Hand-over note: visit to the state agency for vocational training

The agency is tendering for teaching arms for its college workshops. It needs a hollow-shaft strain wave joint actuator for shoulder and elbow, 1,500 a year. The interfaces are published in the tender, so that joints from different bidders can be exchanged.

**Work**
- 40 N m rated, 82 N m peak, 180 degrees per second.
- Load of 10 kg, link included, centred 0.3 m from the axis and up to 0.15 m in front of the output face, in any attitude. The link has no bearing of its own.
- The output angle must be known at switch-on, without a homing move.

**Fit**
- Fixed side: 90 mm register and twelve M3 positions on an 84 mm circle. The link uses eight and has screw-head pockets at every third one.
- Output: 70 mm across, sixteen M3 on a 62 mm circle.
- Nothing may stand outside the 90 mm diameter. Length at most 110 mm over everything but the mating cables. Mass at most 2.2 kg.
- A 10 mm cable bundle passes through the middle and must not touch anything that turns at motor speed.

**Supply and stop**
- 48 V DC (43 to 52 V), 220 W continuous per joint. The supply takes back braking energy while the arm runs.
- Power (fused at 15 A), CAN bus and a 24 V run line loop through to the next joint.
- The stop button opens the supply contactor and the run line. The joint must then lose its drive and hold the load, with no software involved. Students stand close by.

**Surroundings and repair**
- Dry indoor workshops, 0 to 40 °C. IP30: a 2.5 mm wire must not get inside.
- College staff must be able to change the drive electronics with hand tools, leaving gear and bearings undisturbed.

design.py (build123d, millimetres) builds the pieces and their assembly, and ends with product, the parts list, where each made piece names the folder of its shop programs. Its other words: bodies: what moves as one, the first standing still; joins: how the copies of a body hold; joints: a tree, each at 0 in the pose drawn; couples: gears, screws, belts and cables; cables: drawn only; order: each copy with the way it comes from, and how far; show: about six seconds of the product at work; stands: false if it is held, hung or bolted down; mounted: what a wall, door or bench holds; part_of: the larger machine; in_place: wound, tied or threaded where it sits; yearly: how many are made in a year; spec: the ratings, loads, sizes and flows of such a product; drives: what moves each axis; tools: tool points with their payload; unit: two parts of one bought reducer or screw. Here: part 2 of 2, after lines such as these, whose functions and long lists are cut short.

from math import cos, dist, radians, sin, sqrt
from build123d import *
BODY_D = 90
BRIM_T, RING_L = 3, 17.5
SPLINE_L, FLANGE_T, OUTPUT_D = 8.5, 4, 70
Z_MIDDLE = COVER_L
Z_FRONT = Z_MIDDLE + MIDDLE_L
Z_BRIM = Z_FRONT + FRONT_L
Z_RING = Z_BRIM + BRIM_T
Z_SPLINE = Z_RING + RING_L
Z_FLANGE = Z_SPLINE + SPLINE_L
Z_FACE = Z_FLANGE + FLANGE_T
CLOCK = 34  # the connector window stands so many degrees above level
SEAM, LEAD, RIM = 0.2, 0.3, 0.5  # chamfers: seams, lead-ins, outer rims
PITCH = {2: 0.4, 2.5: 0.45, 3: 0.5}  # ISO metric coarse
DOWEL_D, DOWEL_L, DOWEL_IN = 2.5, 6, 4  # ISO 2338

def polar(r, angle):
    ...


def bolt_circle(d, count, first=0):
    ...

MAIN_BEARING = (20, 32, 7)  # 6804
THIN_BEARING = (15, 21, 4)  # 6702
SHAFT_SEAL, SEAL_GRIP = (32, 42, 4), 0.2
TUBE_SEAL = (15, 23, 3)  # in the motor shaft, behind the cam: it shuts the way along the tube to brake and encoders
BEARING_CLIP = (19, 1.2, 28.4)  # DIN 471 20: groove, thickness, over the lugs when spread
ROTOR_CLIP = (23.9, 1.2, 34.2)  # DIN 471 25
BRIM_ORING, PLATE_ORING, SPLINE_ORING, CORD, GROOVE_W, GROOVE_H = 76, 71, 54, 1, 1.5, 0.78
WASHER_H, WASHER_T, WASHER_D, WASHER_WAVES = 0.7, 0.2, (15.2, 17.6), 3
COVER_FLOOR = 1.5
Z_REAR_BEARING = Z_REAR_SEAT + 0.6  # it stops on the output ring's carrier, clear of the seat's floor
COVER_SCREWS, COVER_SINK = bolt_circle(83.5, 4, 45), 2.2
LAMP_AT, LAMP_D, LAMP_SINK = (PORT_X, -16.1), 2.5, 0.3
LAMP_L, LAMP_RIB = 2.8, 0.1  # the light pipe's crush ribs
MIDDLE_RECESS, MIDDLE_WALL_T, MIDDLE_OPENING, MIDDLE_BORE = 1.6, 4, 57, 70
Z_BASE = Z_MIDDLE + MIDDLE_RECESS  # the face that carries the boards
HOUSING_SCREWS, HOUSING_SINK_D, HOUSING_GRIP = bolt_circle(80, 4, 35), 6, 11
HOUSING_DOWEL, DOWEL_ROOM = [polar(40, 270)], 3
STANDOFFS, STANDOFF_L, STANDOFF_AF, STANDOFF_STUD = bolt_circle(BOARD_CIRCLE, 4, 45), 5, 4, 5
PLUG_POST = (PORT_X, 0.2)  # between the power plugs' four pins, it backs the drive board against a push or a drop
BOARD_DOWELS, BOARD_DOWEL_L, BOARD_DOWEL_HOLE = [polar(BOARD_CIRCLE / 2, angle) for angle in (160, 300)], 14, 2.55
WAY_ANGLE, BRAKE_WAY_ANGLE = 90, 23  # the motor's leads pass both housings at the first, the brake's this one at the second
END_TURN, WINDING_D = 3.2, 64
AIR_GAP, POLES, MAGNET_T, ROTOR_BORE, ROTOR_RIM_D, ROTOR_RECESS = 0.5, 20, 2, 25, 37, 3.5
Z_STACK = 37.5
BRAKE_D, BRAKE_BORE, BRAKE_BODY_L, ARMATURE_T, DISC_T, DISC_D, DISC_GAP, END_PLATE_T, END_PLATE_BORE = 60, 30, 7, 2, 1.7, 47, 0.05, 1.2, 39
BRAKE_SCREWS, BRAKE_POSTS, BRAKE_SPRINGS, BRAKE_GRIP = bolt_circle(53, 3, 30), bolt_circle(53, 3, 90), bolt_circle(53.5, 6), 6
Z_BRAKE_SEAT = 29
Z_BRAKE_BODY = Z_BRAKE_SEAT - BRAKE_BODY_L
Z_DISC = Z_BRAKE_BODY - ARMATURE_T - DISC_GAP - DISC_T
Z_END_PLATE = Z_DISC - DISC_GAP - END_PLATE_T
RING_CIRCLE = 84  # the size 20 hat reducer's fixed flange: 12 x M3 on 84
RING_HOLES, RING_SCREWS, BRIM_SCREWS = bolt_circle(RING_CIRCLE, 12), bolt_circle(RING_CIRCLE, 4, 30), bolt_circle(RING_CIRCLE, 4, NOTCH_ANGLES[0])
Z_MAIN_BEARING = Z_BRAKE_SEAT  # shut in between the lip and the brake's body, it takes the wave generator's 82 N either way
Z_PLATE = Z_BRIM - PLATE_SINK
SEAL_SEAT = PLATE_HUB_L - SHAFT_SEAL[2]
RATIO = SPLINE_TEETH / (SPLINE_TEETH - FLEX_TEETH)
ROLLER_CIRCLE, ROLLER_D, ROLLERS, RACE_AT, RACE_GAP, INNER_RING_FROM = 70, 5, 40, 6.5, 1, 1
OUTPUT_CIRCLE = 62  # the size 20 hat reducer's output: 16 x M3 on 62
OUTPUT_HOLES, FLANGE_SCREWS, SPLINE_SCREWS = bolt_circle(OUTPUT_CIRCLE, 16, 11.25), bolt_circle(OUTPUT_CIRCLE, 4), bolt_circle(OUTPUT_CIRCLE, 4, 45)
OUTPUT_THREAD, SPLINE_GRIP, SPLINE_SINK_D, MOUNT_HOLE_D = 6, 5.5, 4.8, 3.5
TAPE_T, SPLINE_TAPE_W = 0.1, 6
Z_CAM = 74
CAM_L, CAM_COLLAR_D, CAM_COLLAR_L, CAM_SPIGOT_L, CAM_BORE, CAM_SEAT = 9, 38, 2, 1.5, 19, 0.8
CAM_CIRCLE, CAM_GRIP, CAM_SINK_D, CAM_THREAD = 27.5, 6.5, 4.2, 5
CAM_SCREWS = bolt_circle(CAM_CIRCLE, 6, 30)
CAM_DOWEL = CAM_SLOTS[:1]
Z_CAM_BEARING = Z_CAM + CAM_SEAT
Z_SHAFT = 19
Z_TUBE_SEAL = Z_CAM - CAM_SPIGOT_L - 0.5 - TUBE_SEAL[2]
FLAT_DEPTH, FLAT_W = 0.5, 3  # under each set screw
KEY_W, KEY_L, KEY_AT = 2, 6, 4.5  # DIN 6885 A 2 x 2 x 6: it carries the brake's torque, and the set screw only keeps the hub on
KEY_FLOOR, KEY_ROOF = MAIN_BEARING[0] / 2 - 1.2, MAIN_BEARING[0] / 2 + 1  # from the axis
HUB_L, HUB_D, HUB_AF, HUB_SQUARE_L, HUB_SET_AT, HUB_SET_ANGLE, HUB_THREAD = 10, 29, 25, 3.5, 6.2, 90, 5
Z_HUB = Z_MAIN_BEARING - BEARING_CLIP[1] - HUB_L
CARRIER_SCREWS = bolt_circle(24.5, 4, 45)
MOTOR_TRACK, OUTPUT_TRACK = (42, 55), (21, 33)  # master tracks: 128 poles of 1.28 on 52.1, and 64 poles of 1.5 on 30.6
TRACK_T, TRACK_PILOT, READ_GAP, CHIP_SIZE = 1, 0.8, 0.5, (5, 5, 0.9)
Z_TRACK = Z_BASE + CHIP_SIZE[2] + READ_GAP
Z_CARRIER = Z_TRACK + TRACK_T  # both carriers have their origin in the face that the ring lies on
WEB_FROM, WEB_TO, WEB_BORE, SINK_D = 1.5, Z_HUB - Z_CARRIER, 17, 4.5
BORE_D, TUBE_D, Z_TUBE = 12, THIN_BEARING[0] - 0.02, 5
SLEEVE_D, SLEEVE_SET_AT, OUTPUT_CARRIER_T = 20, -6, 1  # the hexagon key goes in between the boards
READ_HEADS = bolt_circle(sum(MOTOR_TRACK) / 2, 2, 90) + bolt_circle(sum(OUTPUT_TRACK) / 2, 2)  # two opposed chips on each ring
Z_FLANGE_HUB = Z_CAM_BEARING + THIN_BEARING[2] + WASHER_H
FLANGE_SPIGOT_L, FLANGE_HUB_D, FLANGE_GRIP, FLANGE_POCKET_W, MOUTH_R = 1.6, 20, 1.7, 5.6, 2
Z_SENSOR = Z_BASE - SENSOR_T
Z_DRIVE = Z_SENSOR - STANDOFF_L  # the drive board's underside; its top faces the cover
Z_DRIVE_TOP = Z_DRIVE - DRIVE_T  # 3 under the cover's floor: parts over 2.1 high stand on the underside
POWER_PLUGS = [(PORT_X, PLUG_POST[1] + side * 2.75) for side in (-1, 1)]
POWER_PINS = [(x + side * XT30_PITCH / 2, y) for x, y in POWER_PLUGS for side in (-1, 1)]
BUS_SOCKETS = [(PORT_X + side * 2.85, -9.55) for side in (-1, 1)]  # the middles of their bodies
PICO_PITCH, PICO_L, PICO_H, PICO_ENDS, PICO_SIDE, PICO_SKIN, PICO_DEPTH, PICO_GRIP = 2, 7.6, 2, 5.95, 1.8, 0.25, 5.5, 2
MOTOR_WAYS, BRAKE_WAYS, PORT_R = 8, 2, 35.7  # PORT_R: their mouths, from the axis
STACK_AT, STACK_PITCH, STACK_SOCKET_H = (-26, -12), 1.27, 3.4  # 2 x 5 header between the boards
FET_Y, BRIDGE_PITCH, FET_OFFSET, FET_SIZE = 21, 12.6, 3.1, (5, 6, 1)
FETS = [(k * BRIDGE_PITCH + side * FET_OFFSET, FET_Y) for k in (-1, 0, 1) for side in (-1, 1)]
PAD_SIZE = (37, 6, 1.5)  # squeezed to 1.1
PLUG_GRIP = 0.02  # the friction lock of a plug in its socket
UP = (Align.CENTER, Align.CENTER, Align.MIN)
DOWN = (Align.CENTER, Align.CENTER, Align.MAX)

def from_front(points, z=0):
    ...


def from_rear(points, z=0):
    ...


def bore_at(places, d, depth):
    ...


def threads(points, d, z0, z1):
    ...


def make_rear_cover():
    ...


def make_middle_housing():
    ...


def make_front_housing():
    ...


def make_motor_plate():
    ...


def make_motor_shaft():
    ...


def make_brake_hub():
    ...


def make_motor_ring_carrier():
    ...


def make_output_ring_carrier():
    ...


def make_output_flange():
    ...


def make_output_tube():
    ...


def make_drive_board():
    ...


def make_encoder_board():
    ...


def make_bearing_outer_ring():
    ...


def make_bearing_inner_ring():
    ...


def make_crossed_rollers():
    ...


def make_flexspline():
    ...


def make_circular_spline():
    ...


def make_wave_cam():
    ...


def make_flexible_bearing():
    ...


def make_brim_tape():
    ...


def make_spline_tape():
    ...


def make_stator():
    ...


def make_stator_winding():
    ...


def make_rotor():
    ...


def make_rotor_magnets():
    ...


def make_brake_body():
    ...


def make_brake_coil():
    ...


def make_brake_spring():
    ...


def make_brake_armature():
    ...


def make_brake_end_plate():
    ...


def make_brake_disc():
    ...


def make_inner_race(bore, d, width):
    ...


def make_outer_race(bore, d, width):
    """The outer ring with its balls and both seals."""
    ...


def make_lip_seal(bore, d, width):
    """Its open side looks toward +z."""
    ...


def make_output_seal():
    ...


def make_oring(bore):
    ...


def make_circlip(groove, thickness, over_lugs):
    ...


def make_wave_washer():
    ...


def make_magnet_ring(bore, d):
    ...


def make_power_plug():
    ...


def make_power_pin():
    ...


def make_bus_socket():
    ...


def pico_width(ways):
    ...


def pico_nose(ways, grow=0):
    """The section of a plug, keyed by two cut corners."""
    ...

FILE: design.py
def make_pico_socket(ways):
    """Its origin is under the middle of its mouth, which looks toward +x."""
    behind = (Align.MAX, Align.CENTER, Align.MIN)
    with BuildPart() as socket:
        Box(PICO_L, pico_width(ways), PICO_H, align=behind)
        extrude(pico_nose(ways), PICO_DEPTH, dir=(-1, 0, 0), mode=Mode.SUBTRACT)
        with Locations((0, 0, PICO_H / 2)):
            Box(PICO_GRIP, pico_width(ways) - 2 * PICO_SIDE, PICO_H, align=behind, mode=Mode.SUBTRACT)
    return socket.part


def make_pico_plug(ways):
    with BuildPart() as plug:
        extrude(pico_nose(ways, PLUG_GRIP), PICO_DEPTH, dir=(-1, 0, 0))
        with Locations((0, 0, PICO_H)):
            Box(PICO_GRIP, pico_width(ways) - 2 * PICO_SIDE, PICO_H / 2, align=(Align.MAX, Align.CENTER, Align.MAX))
    return plug.part


def make_stack_header():
    with BuildPart() as header:
        Box(3.4, 5 * STACK_PITCH, STANDOFF_L - STACK_SOCKET_H, align=UP)
        with GridLocations(STACK_PITCH, STACK_PITCH, 2, 5):
            Box(0.4, 0.4, STANDOFF_L - 0.8, align=UP)
    return header.part


def make_stack_socket():
    with BuildPart() as socket:
        Box(3.1, 5 * STACK_PITCH + 0.4, STACK_SOCKET_H, align=UP)
        with Locations((0, 0, 0.5)):
            with GridLocations(STACK_PITCH, STACK_PITCH, 2, 5):
                Box(0.4, 0.4, STACK_SOCKET_H, align=UP, mode=Mode.SUBTRACT)
    return socket.part


def make_slab(size):
    with BuildPart() as slab:
        Box(*size, align=UP)
    return slab.part


def make_light_pipe():
    with BuildPart() as pipe:
        Cylinder(LAMP_D / 2, LAMP_L, align=UP)
        with PolarLocations(LAMP_D / 2 - LAMP_RIB, 3):
            Cylinder(2 * LAMP_RIB, COVER_FLOOR - LAMP_SINK, align=UP)
        with Locations((0, 0, COVER_FLOOR - LAMP_SINK)):
            Cylinder(LAMP_D / 2 + 0.5, 0.6, align=UP)
    return pipe.part


# ================================================================ bought: fasteners
def shank(d, length):
    with BuildPart() as rod:
        Cylinder(d / 2, length, align=DOWN)
        chamfer(rod.edges().sort_by(Axis.Z)[0], 0.12 * d)
    return rod.part


def hex_socket(across, z, depth):
    extrude(Pos(Z=z) * Face(Wire.make_polygon(bolt_circle(2 * across / sqrt(3), 6))), -depth, mode=Mode.SUBTRACT)


def make_cap_screw(d, length):
    head, key = {2: (3.8, 1.5), 2.5: (4.5, 2), 3: (5.5, 2.5)}[d]
    with BuildPart() as screw:
        Cylinder(head / 2, d, align=UP)
        chamfer(screw.edges().sort_by(Axis.Z)[-1], 0.09 * d)
        add(shank(d, length))
        hex_socket(key, d, 0.55 * d)
    return screw.part


def make_pan_screw(d, length):
    with BuildPart() as screw:
        Cylinder(d, 0.84 * d, align=UP)
        fillet(screw.edges().sort_by(Axis.Z)[-1], 0.45 * d)
        add(shank(d, length))
        with Locations(*[Pos(Z=0.84 * d) * Rot(0, 0, a) for a in (0, 90)]):
            Box(1.1 * d, 0.24 * d, 0.5 * d, align=DOWN, mode=Mode.SUBTRACT)
    return screw.part


def make_countersunk_screw(d, length):
    with BuildPart() as screw:
        Cone(d / 2, 1.12 * d, 0.62 * d, align=DOWN)
        add(shank(d, length))
        hex_socket(0.65 * d, 0, 0.44 * d)
    return screw.part


def make_set_screw(d, length):
    with BuildPart() as screw:
        add(shank(d, length))
        hex_socket(d / 2, 0, 0.39 * length)
    return screw.part


def make_dowel(length):
    with BuildPart() as dowel:
        Cylinder(DOWEL_D / 2, length, align=UP)
        chamfer(dowel.edges().filter_by(GeomType.CIRCLE), DOWEL_D / 10)
    return dowel.part


def make_key():
    with BuildPart() as key:
        with BuildSketch(Plane.YZ):
            SlotOverall(KEY_L, KEY_W, rotation=90)
        extrude(amount=KEY_W)
    return key.part


def make_standoff(d):
    with BuildPart() as standoff:
        with BuildSketch():
            RegularPolygon(STANDOFF_AF / 2, 6, major_radius=False)
        extrude(amount=STANDOFF_L)
        add(shank(d, STANDOFF_STUD))
        bore_at([Pos(Z=STANDOFF_L)], d, STANDOFF_L - 0.8)
    return standoff.part


# ================================================================ the module, lying on its side with the cover toward -y
MODULE = Pos(0, 0, BODY_D / 2) * Rot(-90, 0, 0) * Rot(0, 0, -CLOCK)
FLIP = Rot(180, 0, 0)


def at(z, x=0, y=0):
    return MODULE * Pos(x, y, z)


def port(angle):
    return at(Z_DRIVE_TOP, *polar(PORT_R, angle)) * Rot(0, 0, angle) * FLIP


def copies(places, piece):
    return [MODULE * place * piece for place in places]


if __name__ == "__main__":
    thin_inner, thin_outer = make_inner_race(*THIN_BEARING), make_outer_race(*THIN_BEARING)
    spline_oring, dowel = make_oring(SPLINE_ORING), make_dowel(DOWEL_L)
    assembly = Compound(children=[
        at(Z_FRONT) * make_front_housing(),  # Front housing-1
        at(Z_MIDDLE) * make_middle_housing(),  # Middle housing-1
        at(0) * make_rear_cover(),  # Rear cover-1
        at(Z_PLATE) * make_motor_plate(),  # Motor plate-1
        at(Z_STACK) * make_stator(),  # Stator-1
        at(Z_STACK) * make_stator_winding(),  # Stator winding-1
        at(Z_SHAFT) * make_motor_shaft(),  # Motor shaft-1
        at(Z_STACK) * make_rotor(),  # Rotor-1
        at(Z_STACK) * make_rotor_magnets(),  # Rotor magnets-1
        at(Z_STACK + ROTOR_RECESS - ROTOR_CLIP[1]) * make_circlip(*ROTOR_CLIP),  # Rotor circlip-1
        at(Z_MAIN_BEARING) * make_inner_race(*MAIN_BEARING),  # Main bearing inner-1
        at(Z_MAIN_BEARING) * make_outer_race(*MAIN_BEARING),  # Main bearing outer-1
        at(Z_MAIN_BEARING - BEARING_CLIP[1]) * make_circlip(*BEARING_CLIP),  # Bearing circlip-1
        at(Z_PLATE + SEAL_SEAT) * make_lip_seal(SHAFT_SEAL[0], SHAFT_SEAL[1] + SEAL_GRIP, SHAFT_SEAL[2]),  # Shaft seal-1
        at(Z_TUBE_SEAL) * make_lip_seal(TUBE_SEAL[0], TUBE_SEAL[1] + SEAL_GRIP, TUBE_SEAL[2]),  # Tube seal-1
        at(Z_CAM) * make_wave_cam(),  # Wave cam-1
        at(Z_CAM + CAM_COLLAR_L) * make_flexible_bearing(),  # Wave generator bearing-1
        at(Z_BRIM) * make_flexspline(),  # Flexspline-1
        at(Z_SPLINE) * make_circular_spline(),  # Circular spline-1
        at(Z_RING) * make_bearing_outer_ring(),  # Output bearing outer ring-1
        at(Z_RING) * make_bearing_inner_ring(),  # Output bearing inner ring-1
        at(Z_RING) * make_crossed_rollers(),  # Crossed rollers-1
        at(Z_SPLINE) * FLIP * make_output_seal(),  # Output seal-1
        at(Z_BRIM) * make_brim_tape(),  # Brim tape-1
        at(Z_FLANGE - LEAD - SPLINE_TAPE_W) * make_spline_tape(),  # Spline tape-1
        at(Z_RING + GROOVE_H / 2) * make_oring(BRIM_ORING),  # Brim O-ring-1
        at(Z_BRIM - GROOVE_H / 2) * make_oring(PLATE_ORING),  # Plate O-ring-1
        *[at(z) * spline_oring for z in (Z_SPLINE + GROOVE_H / 2, Z_FLANGE - GROOVE_H / 2)],  # Spline O-ring
        at(Z_FLANGE) * make_output_flange(),  # Output flange-1
        at(Z_TUBE) * make_output_tube(),  # Output tube-1
        *[at(z) * thin_inner for z in (Z_CAM_BEARING, Z_REAR_BEARING)],  # Thin bearing inner
        *[at(z) * thin_outer for z in (Z_CAM_BEARING, Z_REAR_BEARING)],  # Thin bearing outer
        at(Z_FLANGE_HUB - WASHER_H) * make_wave_washer(),  # Wave washer-1
        at(Z_HUB) * make_brake_hub(),  # Brake hub-1
        at(Z_SHAFT + KEY_AT, KEY_FLOOR) * make_key(),  # Hub key-1
        at(Z_BRAKE_BODY) * make_brake_body(),  # Brake body-1
        at(Z_BRAKE_BODY) * make_brake_coil(),  # Brake coil-1
        *copies(from_front(BRAKE_SPRINGS, Z_BRAKE_BODY), make_brake_spring()),  # Brake spring
        at(Z_BRAKE_BODY - ARMATURE_T) * make_brake_armature(),  # Brake armature-1
        at(Z_DISC) * make_brake_disc(),  # Brake disc-1
        at(Z_END_PLATE) * make_brake_end_plate(),  # Brake end plate-1
        at(Z_CARRIER) * make_motor_ring_carrier(),  # Motor ring carrier-1
        at(Z_TRACK) * make_magnet_ring(*MOTOR_TRACK),  # Motor magnet ring-1
        at(Z_CARRIER) * make_output_ring_carrier(),  # Output ring carrier-1
        at(Z_TRACK) * make_magnet_ring(*OUTPUT_TRACK),  # Output magnet ring-1
        at(Z_SENSOR) * make_encoder_board(),  # Encoder board-1
        *copies(from_front(READ_HEADS[:2], Z_BASE), make_slab(CHIP_SIZE)),  # Motor encoder chip
        *copies(from_front(READ_HEADS[2:], Z_BASE), make_slab(CHIP_SIZE)),  # Output encoder chip
        at(Z_SENSOR, *STACK_AT) * FLIP * make_stack_socket(),  # Stack socket-1
        at(Z_DRIVE) * FLIP * make_drive_board(),  # Drive board-1
        at(Z_DRIVE, *STACK_AT) * make_stack_header(),  # Stack header-1
        *copies(from_rear(FETS, Z_DRIVE_TOP), make_slab(FET_SIZE)),  # MOSFET
        at(Z_DRIVE_TOP - FET_SIZE[2], 0, FET_Y) * FLIP * make_slab(PAD_SIZE),  # Thermal pad-1
        *copies(from_rear(POWER_PLUGS, Z_DRIVE_TOP), make_power_plug()),  # Power plug
        *copies(from_rear(POWER_PINS, Z_DRIVE_TOP), make_power_pin()),  # Power pin
        *copies(from_rear(BUS_SOCKETS, Z_DRIVE_TOP), make_bus_socket()),  # Bus socket
        port(WAY_ANGLE) * make_pico_socket(MOTOR_WAYS),  # Motor socket-1
        port(WAY_ANGLE) * make_pico_plug(MOTOR_WAYS),  # Motor plug-1
        port(BRAKE_WAY_ANGLE) * make_pico_socket(BRAKE_WAYS),  # Lead socket-1
        port(BRAKE_WAY_ANGLE) * make_pico_plug(BRAKE_WAYS),  # Lead plug-1
        at(LAMP_SINK, *LAMP_AT) * make_light_pipe(),  # Light pipe-1
        *copies(from_rear(STANDOFFS, Z_SENSOR), make_standoff(2.5)),  # Standoff
        at(Z_SENSOR, *PLUG_POST) * FLIP * make_standoff(2),  # Plug post-1
        *copies(from_rear(STANDOFFS, Z_DRIVE_TOP), make_pan_screw(2.5, 5)),  # Board screw
        *copies(from_rear(COVER_SCREWS, COVER_SINK), make_cap_screw(2, 14)),  # Cover screw
        *copies(from_rear(HOUSING_SCREWS, Z_FRONT - HOUSING_GRIP), make_cap_screw(3, 16)),  # Housing screw
        *copies(from_rear(BRAKE_SCREWS, Z_BRAKE_SEAT - BRAKE_GRIP), make_cap_screw(2.5, 10)),  # Brake screw
        *copies(from_rear(CARRIER_SCREWS, Z_CARRIER + WEB_FROM), make_countersunk_screw(2, 5)),  # Carrier screw
        *copies(from_front(CAM_SCREWS, Z_CAM + CAM_GRIP), make_cap_screw(2, 10)),  # Cam screw
        *copies(from_rear(BRIM_SCREWS, Z_BRIM), make_cap_screw(3, 8)),  # Brim screw
        *copies(from_front(RING_SCREWS, Z_SPLINE), make_cap_screw(3, 25)),  # Ring screw
        *copies(from_front(SPLINE_SCREWS, Z_SPLINE + SPLINE_GRIP), make_cap_screw(2.5, 10)),  # Spline screw
        *copies(from_front(FLANGE_SCREWS, Z_FLANGE + FLANGE_GRIP), make_pan_screw(2.5, 6)),  # Flange screw
        at(Z_HUB + HUB_SET_AT) * Rot(0, 0, HUB_SET_ANGLE) * Pos(MAIN_BEARING[0] / 2 - FLAT_DEPTH + 4, 0) * Rot(0, 90, 0) * make_set_screw(3, 4),  # Hub set screw-1
        at(Z_CARRIER + SLEEVE_SET_AT, THIN_BEARING[0] / 2 - FLAT_DEPTH + 3) * Rot(0, 90, 0) * make_set_screw(2.5, 3),  # Carrier set screw-1
        *copies(from_rear(HOUSING_DOWEL, Z_FRONT + DOWEL_IN), dowel),  # Housing dowel
        *copies(from_rear(BOARD_DOWELS, Z_BASE + MIDDLE_WALL_T), make_dowel(BOARD_DOWEL_L)),  # Board dowel
        *copies(from_front(CAM_DOWEL, Z_CAM - DOWEL_IN), dowel),  # Cam dowel
    ])


def many(name, count):
    return [f"{name}-{k + 1}" for k in range(count)]


def point(x, y, z):
    return list(at(z, x, y).position)


def way(x, y, z):
    return list((Vector(*point(x, y, z)) - Vector(*point(0, 0, 0))).normalized())


def outward(angle):
    return way(*polar(1, angle), 0)


FRONTWARD, REARWARD = way(0, 0, 1), way(0, 0, -1)


def put(names, side, travel):
    return {"put": [names] if isinstance(names, str) else names, "from": side, "travel": travel}


def group(name, first, *steps):
    return {"group": name, "steps": [{"put": [first] if isinstance(first, str) else first}, *steps]}


def lead(d, colour, *stations):
    return {"d": d, "finish": f"{colour} plastic", "through": [["frame", point(*place), way(*heading)] for place, heading in stations]}


def station(angle, along, across, z, out=0):
    """A lead's place, along and across the radius at an angle; it heads out or in along that radius, or else to the rear."""
    (x, y), (u, v) = polar(along, angle), polar(across, angle + 90)
    return (x + u, y + v, z), (*polar(out, angle), 0) if out else (0, 0, -1)


def around(r, angle, z, out=0):
    """A lead's place on its way round the brake."""
    (x, y), (u, v) = polar(out, angle), polar(1, angle - 90)
    return (*polar(r, angle), z), (x + u, y + v, 0)


def into_plug(angle, across):
    """Past both boards, and over the drive board's edge."""
    r, z = PORT_R + LEAD_BEND, Z_DRIVE_TOP - PICO_H / 2
    return station(angle, r, across, Z_BASE), station(angle, r, across, z + LEAD_BEND), station(angle, PORT_R, across, z, -1)

def motor_lead(k, d, colour):
    """From the winding, with a bow beside the brake, to one of the plug's ways."""
    across = (k - (MOTOR_WAYS - 1) / 2) * PICO_PITCH
    rim = sqrt((WINDING_D / 2) ** 2 - across ** 2)
    return lead(d, colour, station(WAY_ANGLE, rim, across, Z_LEADS, 1), station(WAY_ANGLE, rim + LEAD_BEND, across, Z_LEADS - LEAD_BEND),
                station(WAY_ANGLE, rim, across, Z_BRAKE_BODY), *into_plug(WAY_ANGLE, across))


def brake_lead(side, colour):
    """From the coil, a little way round the brake, and out through its hole."""
    across, z = side * PICO_PITCH / 2, Z_BRAKE_LEADS - side * 0.5
    return lead(0.8, colour, around(BRAKE_D / 2, BRAKE_WAY_ANGLE + 36, z, 0.6), around(BRAKE_D / 2 + 2, BRAKE_WAY_ANGLE + 22, z),
                around(BRAKE_D / 2 + 2, BRAKE_WAY_ANGLE + 6.5 + 1.8 * side, z), station(BRAKE_WAY_ANGLE, PORT_R, across, z, 1),
                station(BRAKE_WAY_ANGLE, PORT_R + LEAD_BEND, across, z - LEAD_BEND), *into_plug(BRAKE_WAY_ANGLE, across))


def made(folder, material, finish, **more):
    return {"folder": folder, "material": material, "finish": finish, **more}


def bought(name, finish, grams, **more):
    return {"bought": name, "finish": finish, "grams": grams, **more}


def standoff_threads(d):
    return [{"male": True, "d": d, "pitch": PITCH[d], "from": [0, 0, 0], "to": [0, 0, -STANDOFF_STUD]}, *threads([(0, 0)], d, STANDOFF_L, 0.8)]


ALUMINIUM, SILVER, BLACK = "aluminium 6061-T6", "aluminium", "blackened steel"
GEAR = "strain wave reducer unit, hat type, size 20, 200 and 202 teeth, with crossed roller bearing and ground wave generator"
MOTOR = "frameless servo motor 68 x 12, 48 V 220 W, 0.7 N m, 1.5 N m peak, 0.13 N m/A rms, with NTC thermistor"
BRAKE = "spring-applied holding brake 60 x 12, 48 V 6 W, 1 N m, air gap 0.1"
XT30 = "Amass XT30UPB-M power connector 15 A"
STATOR = ["Stator-1", "Stator winding-1"]
ROTOR = ["Rotor-1", "Rotor magnets-1"]
BRAKE_PARTS = ["Brake body-1", "Brake coil-1", *many("Brake spring", 6), "Brake armature-1", "Brake disc-1", "Brake end plate-1"]
CHIPS = [*many("Motor encoder chip", 2), *many("Output encoder chip", 2)]
Z_LEADS, Z_BRAKE_LEADS, LEAD_BEND = Z_STACK - END_TURN + 0.1, 24.4, 3.5
MOTOR_LEADS = [(0.8, "white"), *[(1.1, colour) for colour in ("blue", "green", "yellow") for _ in range(2)], (0.8, "white")]

product = {
    "name": "Hollow-shaft strain wave joint actuator, size 20, 101:1",
    "yearly": 1500,
    "pieces": {
        "Front housing": made("front_housing", ALUMINIUM, SILVER),
        "Middle housing": made("middle_housing", ALUMINIUM, SILVER),
        "Rear cover": made("rear_cover", ALUMINIUM, SILVER),
        "Motor plate": made("motor_plate", ALUMINIUM, SILVER),
        "Output flange": made("output_flange", ALUMINIUM, SILVER),
        "Output tube": made("output_tube", "alloy steel 42CrMo4", BLACK),
        "Motor shaft": made("motor_shaft", "alloy steel 42CrMo4", BLACK),
        "Brake hub": made("brake_hub", "stainless steel 303", "stainless steel"),
        "Motor ring carrier": made("motor_ring_carrier", "free-cutting steel 11SMnPb30", BLACK),
        "Output ring carrier": made("output_ring_carrier", "free-cutting steel 11SMnPb30", BLACK),
        "Drive board": made("drive_board", "FR4", "black plastic"),
        "Encoder board": made("encoder_board", "FR4", "green plastic"),
        "Wave cam": bought(GEAR, "steel", 46),
        "Flexspline": bought(GEAR, "steel", 75),
        "Circular spline": bought(GEAR, "steel", 105, threads=threads(FLANGE_SCREWS, 2.5, SPLINE_L, SPLINE_L - OUTPUT_THREAD)),
        "Wave generator bearing": bought(GEAR, "chrome", 27),
        "Output bearing outer ring": bought(GEAR, "#14161e paint", 273, threads=threads(BRIM_SCREWS, 3, 0, OUTPUT_THREAD)),
        "Output bearing inner ring": bought(GEAR, "steel", 175, threads=threads(OUTPUT_HOLES, 3, RING_L, RING_L - OUTPUT_THREAD)
                                            + threads(SPLINE_SCREWS, 2.5, RING_L, RING_L - OUTPUT_THREAD)),
        "Crossed rollers": bought(GEAR, "chrome", 30),
        "Output seal": bought(GEAR, "black rubber", 5, material="rubber NBR"),
        "Brim tape": bought("polyimide tape 3 mm, self-adhesive", "#a39f55 plastic", 0.1, flexible=True),
        "Spline tape": bought("polyimide tape 6 mm, self-adhesive", "#a39f55 plastic", 0.2, flexible=True),
        "Brim O-ring": {"bought": f"ORING {BRIM_ORING}x{CORD}", "material": "rubber NBR"},
        "Plate O-ring": {"bought": f"ORING {PLATE_ORING}x{CORD}", "material": "rubber NBR"},
        "Spline O-ring": {"bought": f"ORING {SPLINE_ORING}x{CORD}", "material": "rubber NBR"},
        "Shaft seal": bought("shaft seal G 32x42x4 NBR", "black rubber", 3, material="rubber NBR"),
        "Tube seal": bought("shaft seal G 15x23x3 NBR", "black rubber", 1.3, material="rubber NBR"),
        "Stator": bought(MOTOR, "dark grey paint", 100),
        "Stator winding": bought(MOTOR, "copper", 80),
        "Rotor": bought(MOTOR, "steel", 62),
        "Rotor magnets": bought(MOTOR, "chrome", 21),
        "Brake body": bought(BRAKE, "zinc steel", 81),
        "Brake coil": bought(BRAKE, "copper", 22),
        "Brake spring": bought(BRAKE, "steel", 0.1),
        "Brake armature": bought(BRAKE, "zinc steel", 29),
        "Brake disc": bought(BRAKE, "#5a4632 plastic", 4),
        "Brake end plate": bought(BRAKE, "stainless steel", 15),
        "Main bearing inner": bought("ball bearing 6804-2RS 20x32x7", "steel", 6),
        "Main bearing outer": bought("ball bearing 6804-2RS 20x32x7", "steel", 12),
        "Thin bearing inner": bought("ball bearing 6702-2RS 15x21x4", "steel", 1.3),
        "Thin bearing outer": bought("ball bearing 6702-2RS 15x21x4", "steel", 2.2),
        "Wave washer": bought("wave washer 15.2 x 17.6 x 0.2, free height 1.3", BLACK, 0.1, material="spring steel", flexible=True),
        "Rotor circlip": bought("circlip DIN 471 25x1.2", BLACK, 1.9, material="spring steel", flexible=True),
        "Bearing circlip": bought("circlip DIN 471 20x1.2", BLACK, 1.3, material="spring steel", flexible=True),
        "Motor magnet ring": bought("two-track nonius magnet ring 42 x 55, 64 pole pairs", "#3a332e plastic", 3),
        "Output magnet ring": bought("two-track nonius magnet ring 21 x 33, 32 pole pairs", "#3a332e plastic", 2),
        "Motor encoder chip": bought("iC-MU nonius encoder chip DFN16, 1.28 poles, 5 V", "black plastic", 0.1),
        "Output encoder chip": bought("iC-MU150 nonius encoder chip DFN16, 1.5 poles, 5 V", "black plastic", 0.1),
        "MOSFET": bought("MOSFET BSC040N10NS5, 100 V 4 mOhm", "black plastic", 0.1),
        "Thermal pad": bought("self-adhesive thermal gap pad 37 x 6 x 1.5, 6 W/mK", "#7fa6c9 rubber", 0.7, material="silicone"),
        "Power plug": bought(XT30, "#eaa92a plastic", 0.4),
        "Power pin": bought(XT30, "brass", 0.3),
        "Bus socket": bought("JST GH connector BM04B-GHS-TBT", "#e6d9b0 plastic", 0.2),
        "Motor socket": bought("Molex Pico-Lock connector 205338-0008, 8 ways, 4.5 A each", "black plastic", 0.5),
        "Motor plug": bought("Molex Pico-Lock connector 205341-0208, 8 ways, 4.5 A each", "black plastic", 0.4),
        "Lead socket": bought("Molex Pico-Lock connector 205338-0002, 2 ways", "black plastic", 0.2),
        "Lead plug": bought("Molex Pico-Lock connector 205341-0202, 2 ways", "black plastic", 0.1),
        "Stack header": bought("pin header 2 x 5, 1.27 pitch", "black plastic", 0.2),
        "Stack socket": bought("pin socket 2 x 5, 1.27 pitch", "black plastic", 0.2),
        "Light pipe": bought("press-fit light pipe 2.5 mm, smoked", "#666c74 plastic", 0.1, material="PC"),
        "Standoff": bought("hex standoff M2.5 x 5, male-female", "brass", 0.6, material="brass C360", threads=standoff_threads(2.5)),
        "Plug post": bought("nylon hex standoff M2 x 5, male-female", "white plastic", 0.1, material="PA6", threads=standoff_threads(2)),
        "Hub key": bought("parallel key DIN 6885 A 2x2x6", "steel", 0.2, material="steel C45"),
        "Board screw": {"bought": "ISO7045 M2.5x5"},
        "Cover screw": {"bought": "ISO4762 M2x14", "finish": BLACK},
        "Housing screw": {"bought": "ISO4762 M3x16", "finish": BLACK},
        "Brake screw": {"bought": "ISO4762 M2.5x10", "finish": BLACK},
        "Carrier screw": {"bought": "ISO10642 M2x5"},
        "Cam screw": {"bought": "ISO4762 M2x10", "finish": BLACK},
        "Brim screw": {"bought": "ISO4762 M3x8", "finish": BLACK},
        "Ring screw": {"bought": "ISO4762 M3x25", "finish": BLACK},
        "Spline screw": {"bought": "ISO4762 M2.5x10", "finish": BLACK},
        "Flange screw": {"bought": "ISO7045 M2.5x6", "finish": "stainless steel"},
        "Hub set screw": {"bought": "ISO4026 M3x4", "finish": BLACK},
        "Carrier set screw": {"bought": "ISO4026 M2.5x3", "finish": BLACK},
        "Housing dowel": {"bought": "ISO2338 2.5x6"},
        "Board dowel": {"bought": "ISO2338 2.5x14"},
        "Cam dowel": {"bought": "ISO2338 2.5x6"},
    },
    "bodies": {
        "frame": ["Front housing-1"],
        "output": ["Output flange-1", "Output tube-1", "Circular spline-1", "Output bearing inner ring-1", *many("Spline O-ring", 2), *many("Spline screw", 4),
                   *many("Flange screw", 4), *many("Thin bearing inner", 2), "Wave washer-1", "Output ring carrier-1", "Output magnet ring-1", "Carrier set screw-1",
                   "Spline tape-1"],
        "rotor": ["Motor shaft-1", *ROTOR, "Rotor circlip-1", "Main bearing inner-1", "Bearing circlip-1", "Wave cam-1", "Wave generator bearing-1",
                  "Thin bearing outer-1", *many("Cam screw", 6), "Cam dowel-1", "Brake hub-1", "Hub set screw-1", "Brake disc-1",
                  "Motor ring carrier-1", "Motor magnet ring-1", *many("Carrier screw", 4), "Hub key-1", "Tube seal-1"],
    },
    "joins": [
        ["Stator-1", "Front housing-1", "glue"], ["Rotor-1", "Motor shaft-1", "glue"],
        ["Main bearing inner-1", "Motor shaft-1", "press"], ["Thin bearing outer-1", "Wave cam-1", "press"], ["Thin bearing inner-2", "Output ring carrier-1", "press"],
        ["Output tube-1", "Output flange-1", "press"], ["Shaft seal-1", "Motor plate-1", "press"], ["Tube seal-1", "Motor shaft-1", "press"],
        ["Wave generator bearing-1", "Wave cam-1", "press"],  # as its maker delivers it: against the collar, and bonded
        ["Brim tape-1", "Flexspline-1", "glue"], ["Spline tape-1", "Circular spline-1", "glue"],
        ["Light pipe-1", "Rear cover-1", "press"], ["Thermal pad-1", "Rear cover-1", "glue"],
        ["Motor magnet ring-1", "Motor ring carrier-1", "glue"], ["Output magnet ring-1", "Output ring carrier-1", "glue"],
        ["Housing dowel-1", "Front housing-1", "press"],
        *[[pin, "Middle housing-1", "press"] for pin in many("Board dowel", 2)],
        ["Cam dowel-1", "Motor shaft-1", "press"],
        *[[part, "Encoder board-1", "solder"] for part in (*CHIPS, "Stack socket-1")],
        *[[part, "Drive board-1", "solder"] for part in (*many("MOSFET", 6), *many("Power pin", 4), *many("Bus socket", 2), "Lead socket-1",
                                                         "Motor socket-1", "Stack header-1")],
        # The plugs hold by their contacts' springs and a friction lock, and come out by hand
        ["Motor plug-1", "Motor socket-1", "press"], ["Lead plug-1", "Lead socket-1", "press"],
    ],
    "joints": [
        {"name": "output", "type": "hinge", "on": "frame", "moves": "output", "at": point(0, 0, Z_RING + RACE_AT), "axis": FRONTWARD},
        {"name": "motor", "type": "hinge", "on": "frame", "moves": "rotor", "at": point(0, 0, Z_MAIN_BEARING + MAIN_BEARING[2] / 2), "axis": FRONTWARD},
    ],
    "couples": [{"follows": "motor", "drive": "output", "ratio": RATIO, "between": ["Wave generator bearing-1", "Circular spline-1"], "unit": True}],
    # 0.7 N m x 101 x 0.75 = 53 N m, and 1.5 N m gives 114 N m: the gear's ratings are the limit. 3030 rpm at the motor is 30 rpm.
    "drives": [{"joint": "output", "by": ["Stator-1", "Rotor-1"], "rated": 40, "peak": 82, "speed": 180, "brake": True}],
    # 10 kg on a 0.3 m link ask 29 N m, which leaves 53 N m of the peak for speeding up. The link is the buyer's, so the load stands on the flange
    "tools": [{"on": "Output flange-1", "at": point(0, 0, Z_FACE), "payload_kg": 10}],
    # Rails: 48 V (43 to 52) from either XT30 (4.2 A rated, 8.5 A peak, looped through to the other) on a link of 180 uF; 12 V 0.3 A from U5 for the gate drivers;
    #   5 V 0.35 A from U6 for the encoder chips; 3.3 V 0.12 A from U7 for controller, current amplifiers and CAN.
    #   The robot's supply has the fuse, 15 A for the chain, and takes the braking energy back while the joint runs.
    # Motor (4.1 A rms at 40 N m; 8.3 A rms, 12 A crest, at 82; 34 V crest between lines at full speed): bridge Q1 to Q6 with drivers U2 to U4,
    #   J5, two ways and two 22 AWG leads for each phase.
    # Winding thermistor: controller's ADC, the outer ways of J5, two 26 AWG leads.
    # Brake (48 V, 0.13 A): switches Q7 and Q8 in series, freewheel diode D2, J6, two 26 AWG leads. Without current its springs close it.
    #   Q7's gate has 12 V from driver U11, and Q8's has 5.7 V from the RUN line.
    # Motor and output encoders: SPI through the stacking header J7. Commands: CAN on J3 and J4, looped through; the last joint takes a 120 ohm plug.
    # Stop, without firmware: the robot's stop button opens its contactor and the RUN line (24 V, 1 mA, pin 1 of J3 and J4), which the motor cannot feed.
    #   Without RUN, Q8 opens the brake's coil and U5 shuts down: in 2 ms the gate drivers and the controller have no supply, and the bridge is off.
    #   U5 also shuts down under 37 V, which is more than the coasting motor's 33, and over 55 V, if nothing takes the braking energy.
    #   D1 (1500 W) takes the 0.4 J that the peak torque returns until then; the brake takes the rest. The controller restarts with the brake closed.
    # Each lead has 4 or more of slack for its plug's stroke, and passes the motor's magnet ring behind the middle housing's wall.
    "cables": [*[motor_lead(k, *wire) for k, wire in enumerate(MOTOR_LEADS)], brake_lead(-1, "red"), brake_lead(1, "black")],
    "order": [
        {"put": ["Front housing-1"]},
        put(STATOR, FRONTWARD, 30),
        group("rotor", "Motor shaft-1", put(ROTOR, REARWARD, 35), put("Rotor circlip-1", REARWARD, 25), put("Tube seal-1", FRONTWARD, 10),
              put("Cam dowel-1", FRONTWARD, 8)),
        put(["Main bearing inner-1", "Main bearing outer-1"], REARWARD, 20),
        put("@rotor", FRONTWARD, 70), put("Bearing circlip-1", REARWARD, 25),
        group("plate", "Motor plate-1", put("Shaft seal-1", FRONTWARD, 8), put("Plate O-ring-1", FRONTWARD, 8)),
        put("@plate", FRONTWARD, 100),
        group("wave generator", ["Wave cam-1", "Wave generator bearing-1"], put(["Thin bearing inner-1", "Thin bearing outer-1"], FRONTWARD, 18)),
        put("@wave generator", FRONTWARD, 100), put(many("Cam screw", 6), FRONTWARD, 125),
        # The reducer comes from its maker as this group.
        group("reducer", ["Output bearing outer ring-1", "Output bearing inner ring-1", "Crossed rollers-1", "Output seal-1"],
              put("Brim O-ring-1", REARWARD, 5), put("Flexspline-1", REARWARD, 30), put(many("Brim screw", 4), REARWARD, 10),
              put("Spline O-ring-1", FRONTWARD, 10), put("Circular spline-1", FRONTWARD, 12), put(many("Spline screw", 4), FRONTWARD, 15),
              {"put": ["Brim tape-1", "Spline tape-1"], "in_place": "wound"}),
        put("@reducer", FRONTWARD, 190), put(many("Ring screw", 4), FRONTWARD, 225),
        put("Spline O-ring-2", FRONTWARD, 215),
        group("output", "Output tube-1", put("Wave washer-1", FRONTWARD, 10), put("Output flange-1", FRONTWARD, 14)),
        put("@output", FRONTWARD, 280), put(many("Flange screw", 4), FRONTWARD, 305),
        {"put": ["Hub key-1"], "path": [[8 * v for v in outward(0)], [35 * v for v in REARWARD]]},
        put("Brake hub-1", REARWARD, 35), put("Hub set screw-1", outward(HUB_SET_ANGLE), 40),
        put(BRAKE_PARTS, REARWARD, 50), put(many("Brake screw", 3), REARWARD, 68),
        group("motor ring", "Motor ring carrier-1", put("Motor magnet ring-1", REARWARD, 5)),
        put("@motor ring", REARWARD, 70), put(many("Carrier screw", 4), REARWARD, 82),
        group("output ring", "Output ring carrier-1", put("Output magnet ring-1", REARWARD, 15)),
        put("@output ring", REARWARD, 85), put("Carrier set screw-1", outward(0), 40),
        put("Housing dowel-1", REARWARD, 35),
        group("middle", "Middle housing-1", put(many("Board dowel", 2), REARWARD, 16)),
        put("@middle", REARWARD, 130), put(many("Housing screw", 4), REARWARD, 155),
        group("encoder", "Encoder board-1", put(CHIPS, FRONTWARD, 5), put("Stack socket-1", REARWARD, 5)),
        put("@encoder", REARWARD, 165), put([*many("Standoff", 4), "Plug post-1"], REARWARD, 175),
        put(["Thin bearing inner-2", "Thin bearing outer-2"], REARWARD, 185),  # the drive board passes over it, the encoder board doesn't
        group("drive", "Drive board-1", put(many("MOSFET", 6), REARWARD, 5), put(many("Bus socket", 2), REARWARD, 8),
              put(["Power plug-1", "Power pin-1", "Power pin-2"], REARWARD, 15), put(["Power plug-2", "Power pin-3", "Power pin-4"], REARWARD, 15),
              put(["Motor socket-1", "Lead socket-1"], REARWARD, 8), put("Stack header-1", FRONTWARD, 8)),
        put("@drive", REARWARD, 205), put(many("Board screw", 4), REARWARD, 217),
        put("Motor plug-1", outward(WAY_ANGLE), 12), put("Lead plug-1", outward(BRAKE_WAY_ANGLE), 12),
        group("cover", "Rear cover-1", put("Light pipe-1", FRONTWARD, 14),
              put("Thermal pad-1", FRONTWARD, 12)),
        put("@cover", REARWARD, 255), put(many("Cover screw", 4), REARWARD, 275),
    ],
    "show": [{"move": {"output": 180}, "seconds": 2}, {"move": {"output": -90}, "seconds": 2.5}, {"move": {"output": 0}, "seconds": 1.5}],
    "stands": False,
    "mounted": ["Output bearing outer ring-1"],
    "part_of": "robot arm",
    "spec": {
        "grams": 1900,
        "volts": 48, "watts": 220,
        "mates": [["Output flange-1", f"PCD {OUTPUT_CIRCLE}"], ["Output bearing outer ring-1", f"PCD {RING_CIRCLE}"]],
        "loads": [{"joint": "output", "newton_metres": 82}],
    },
}
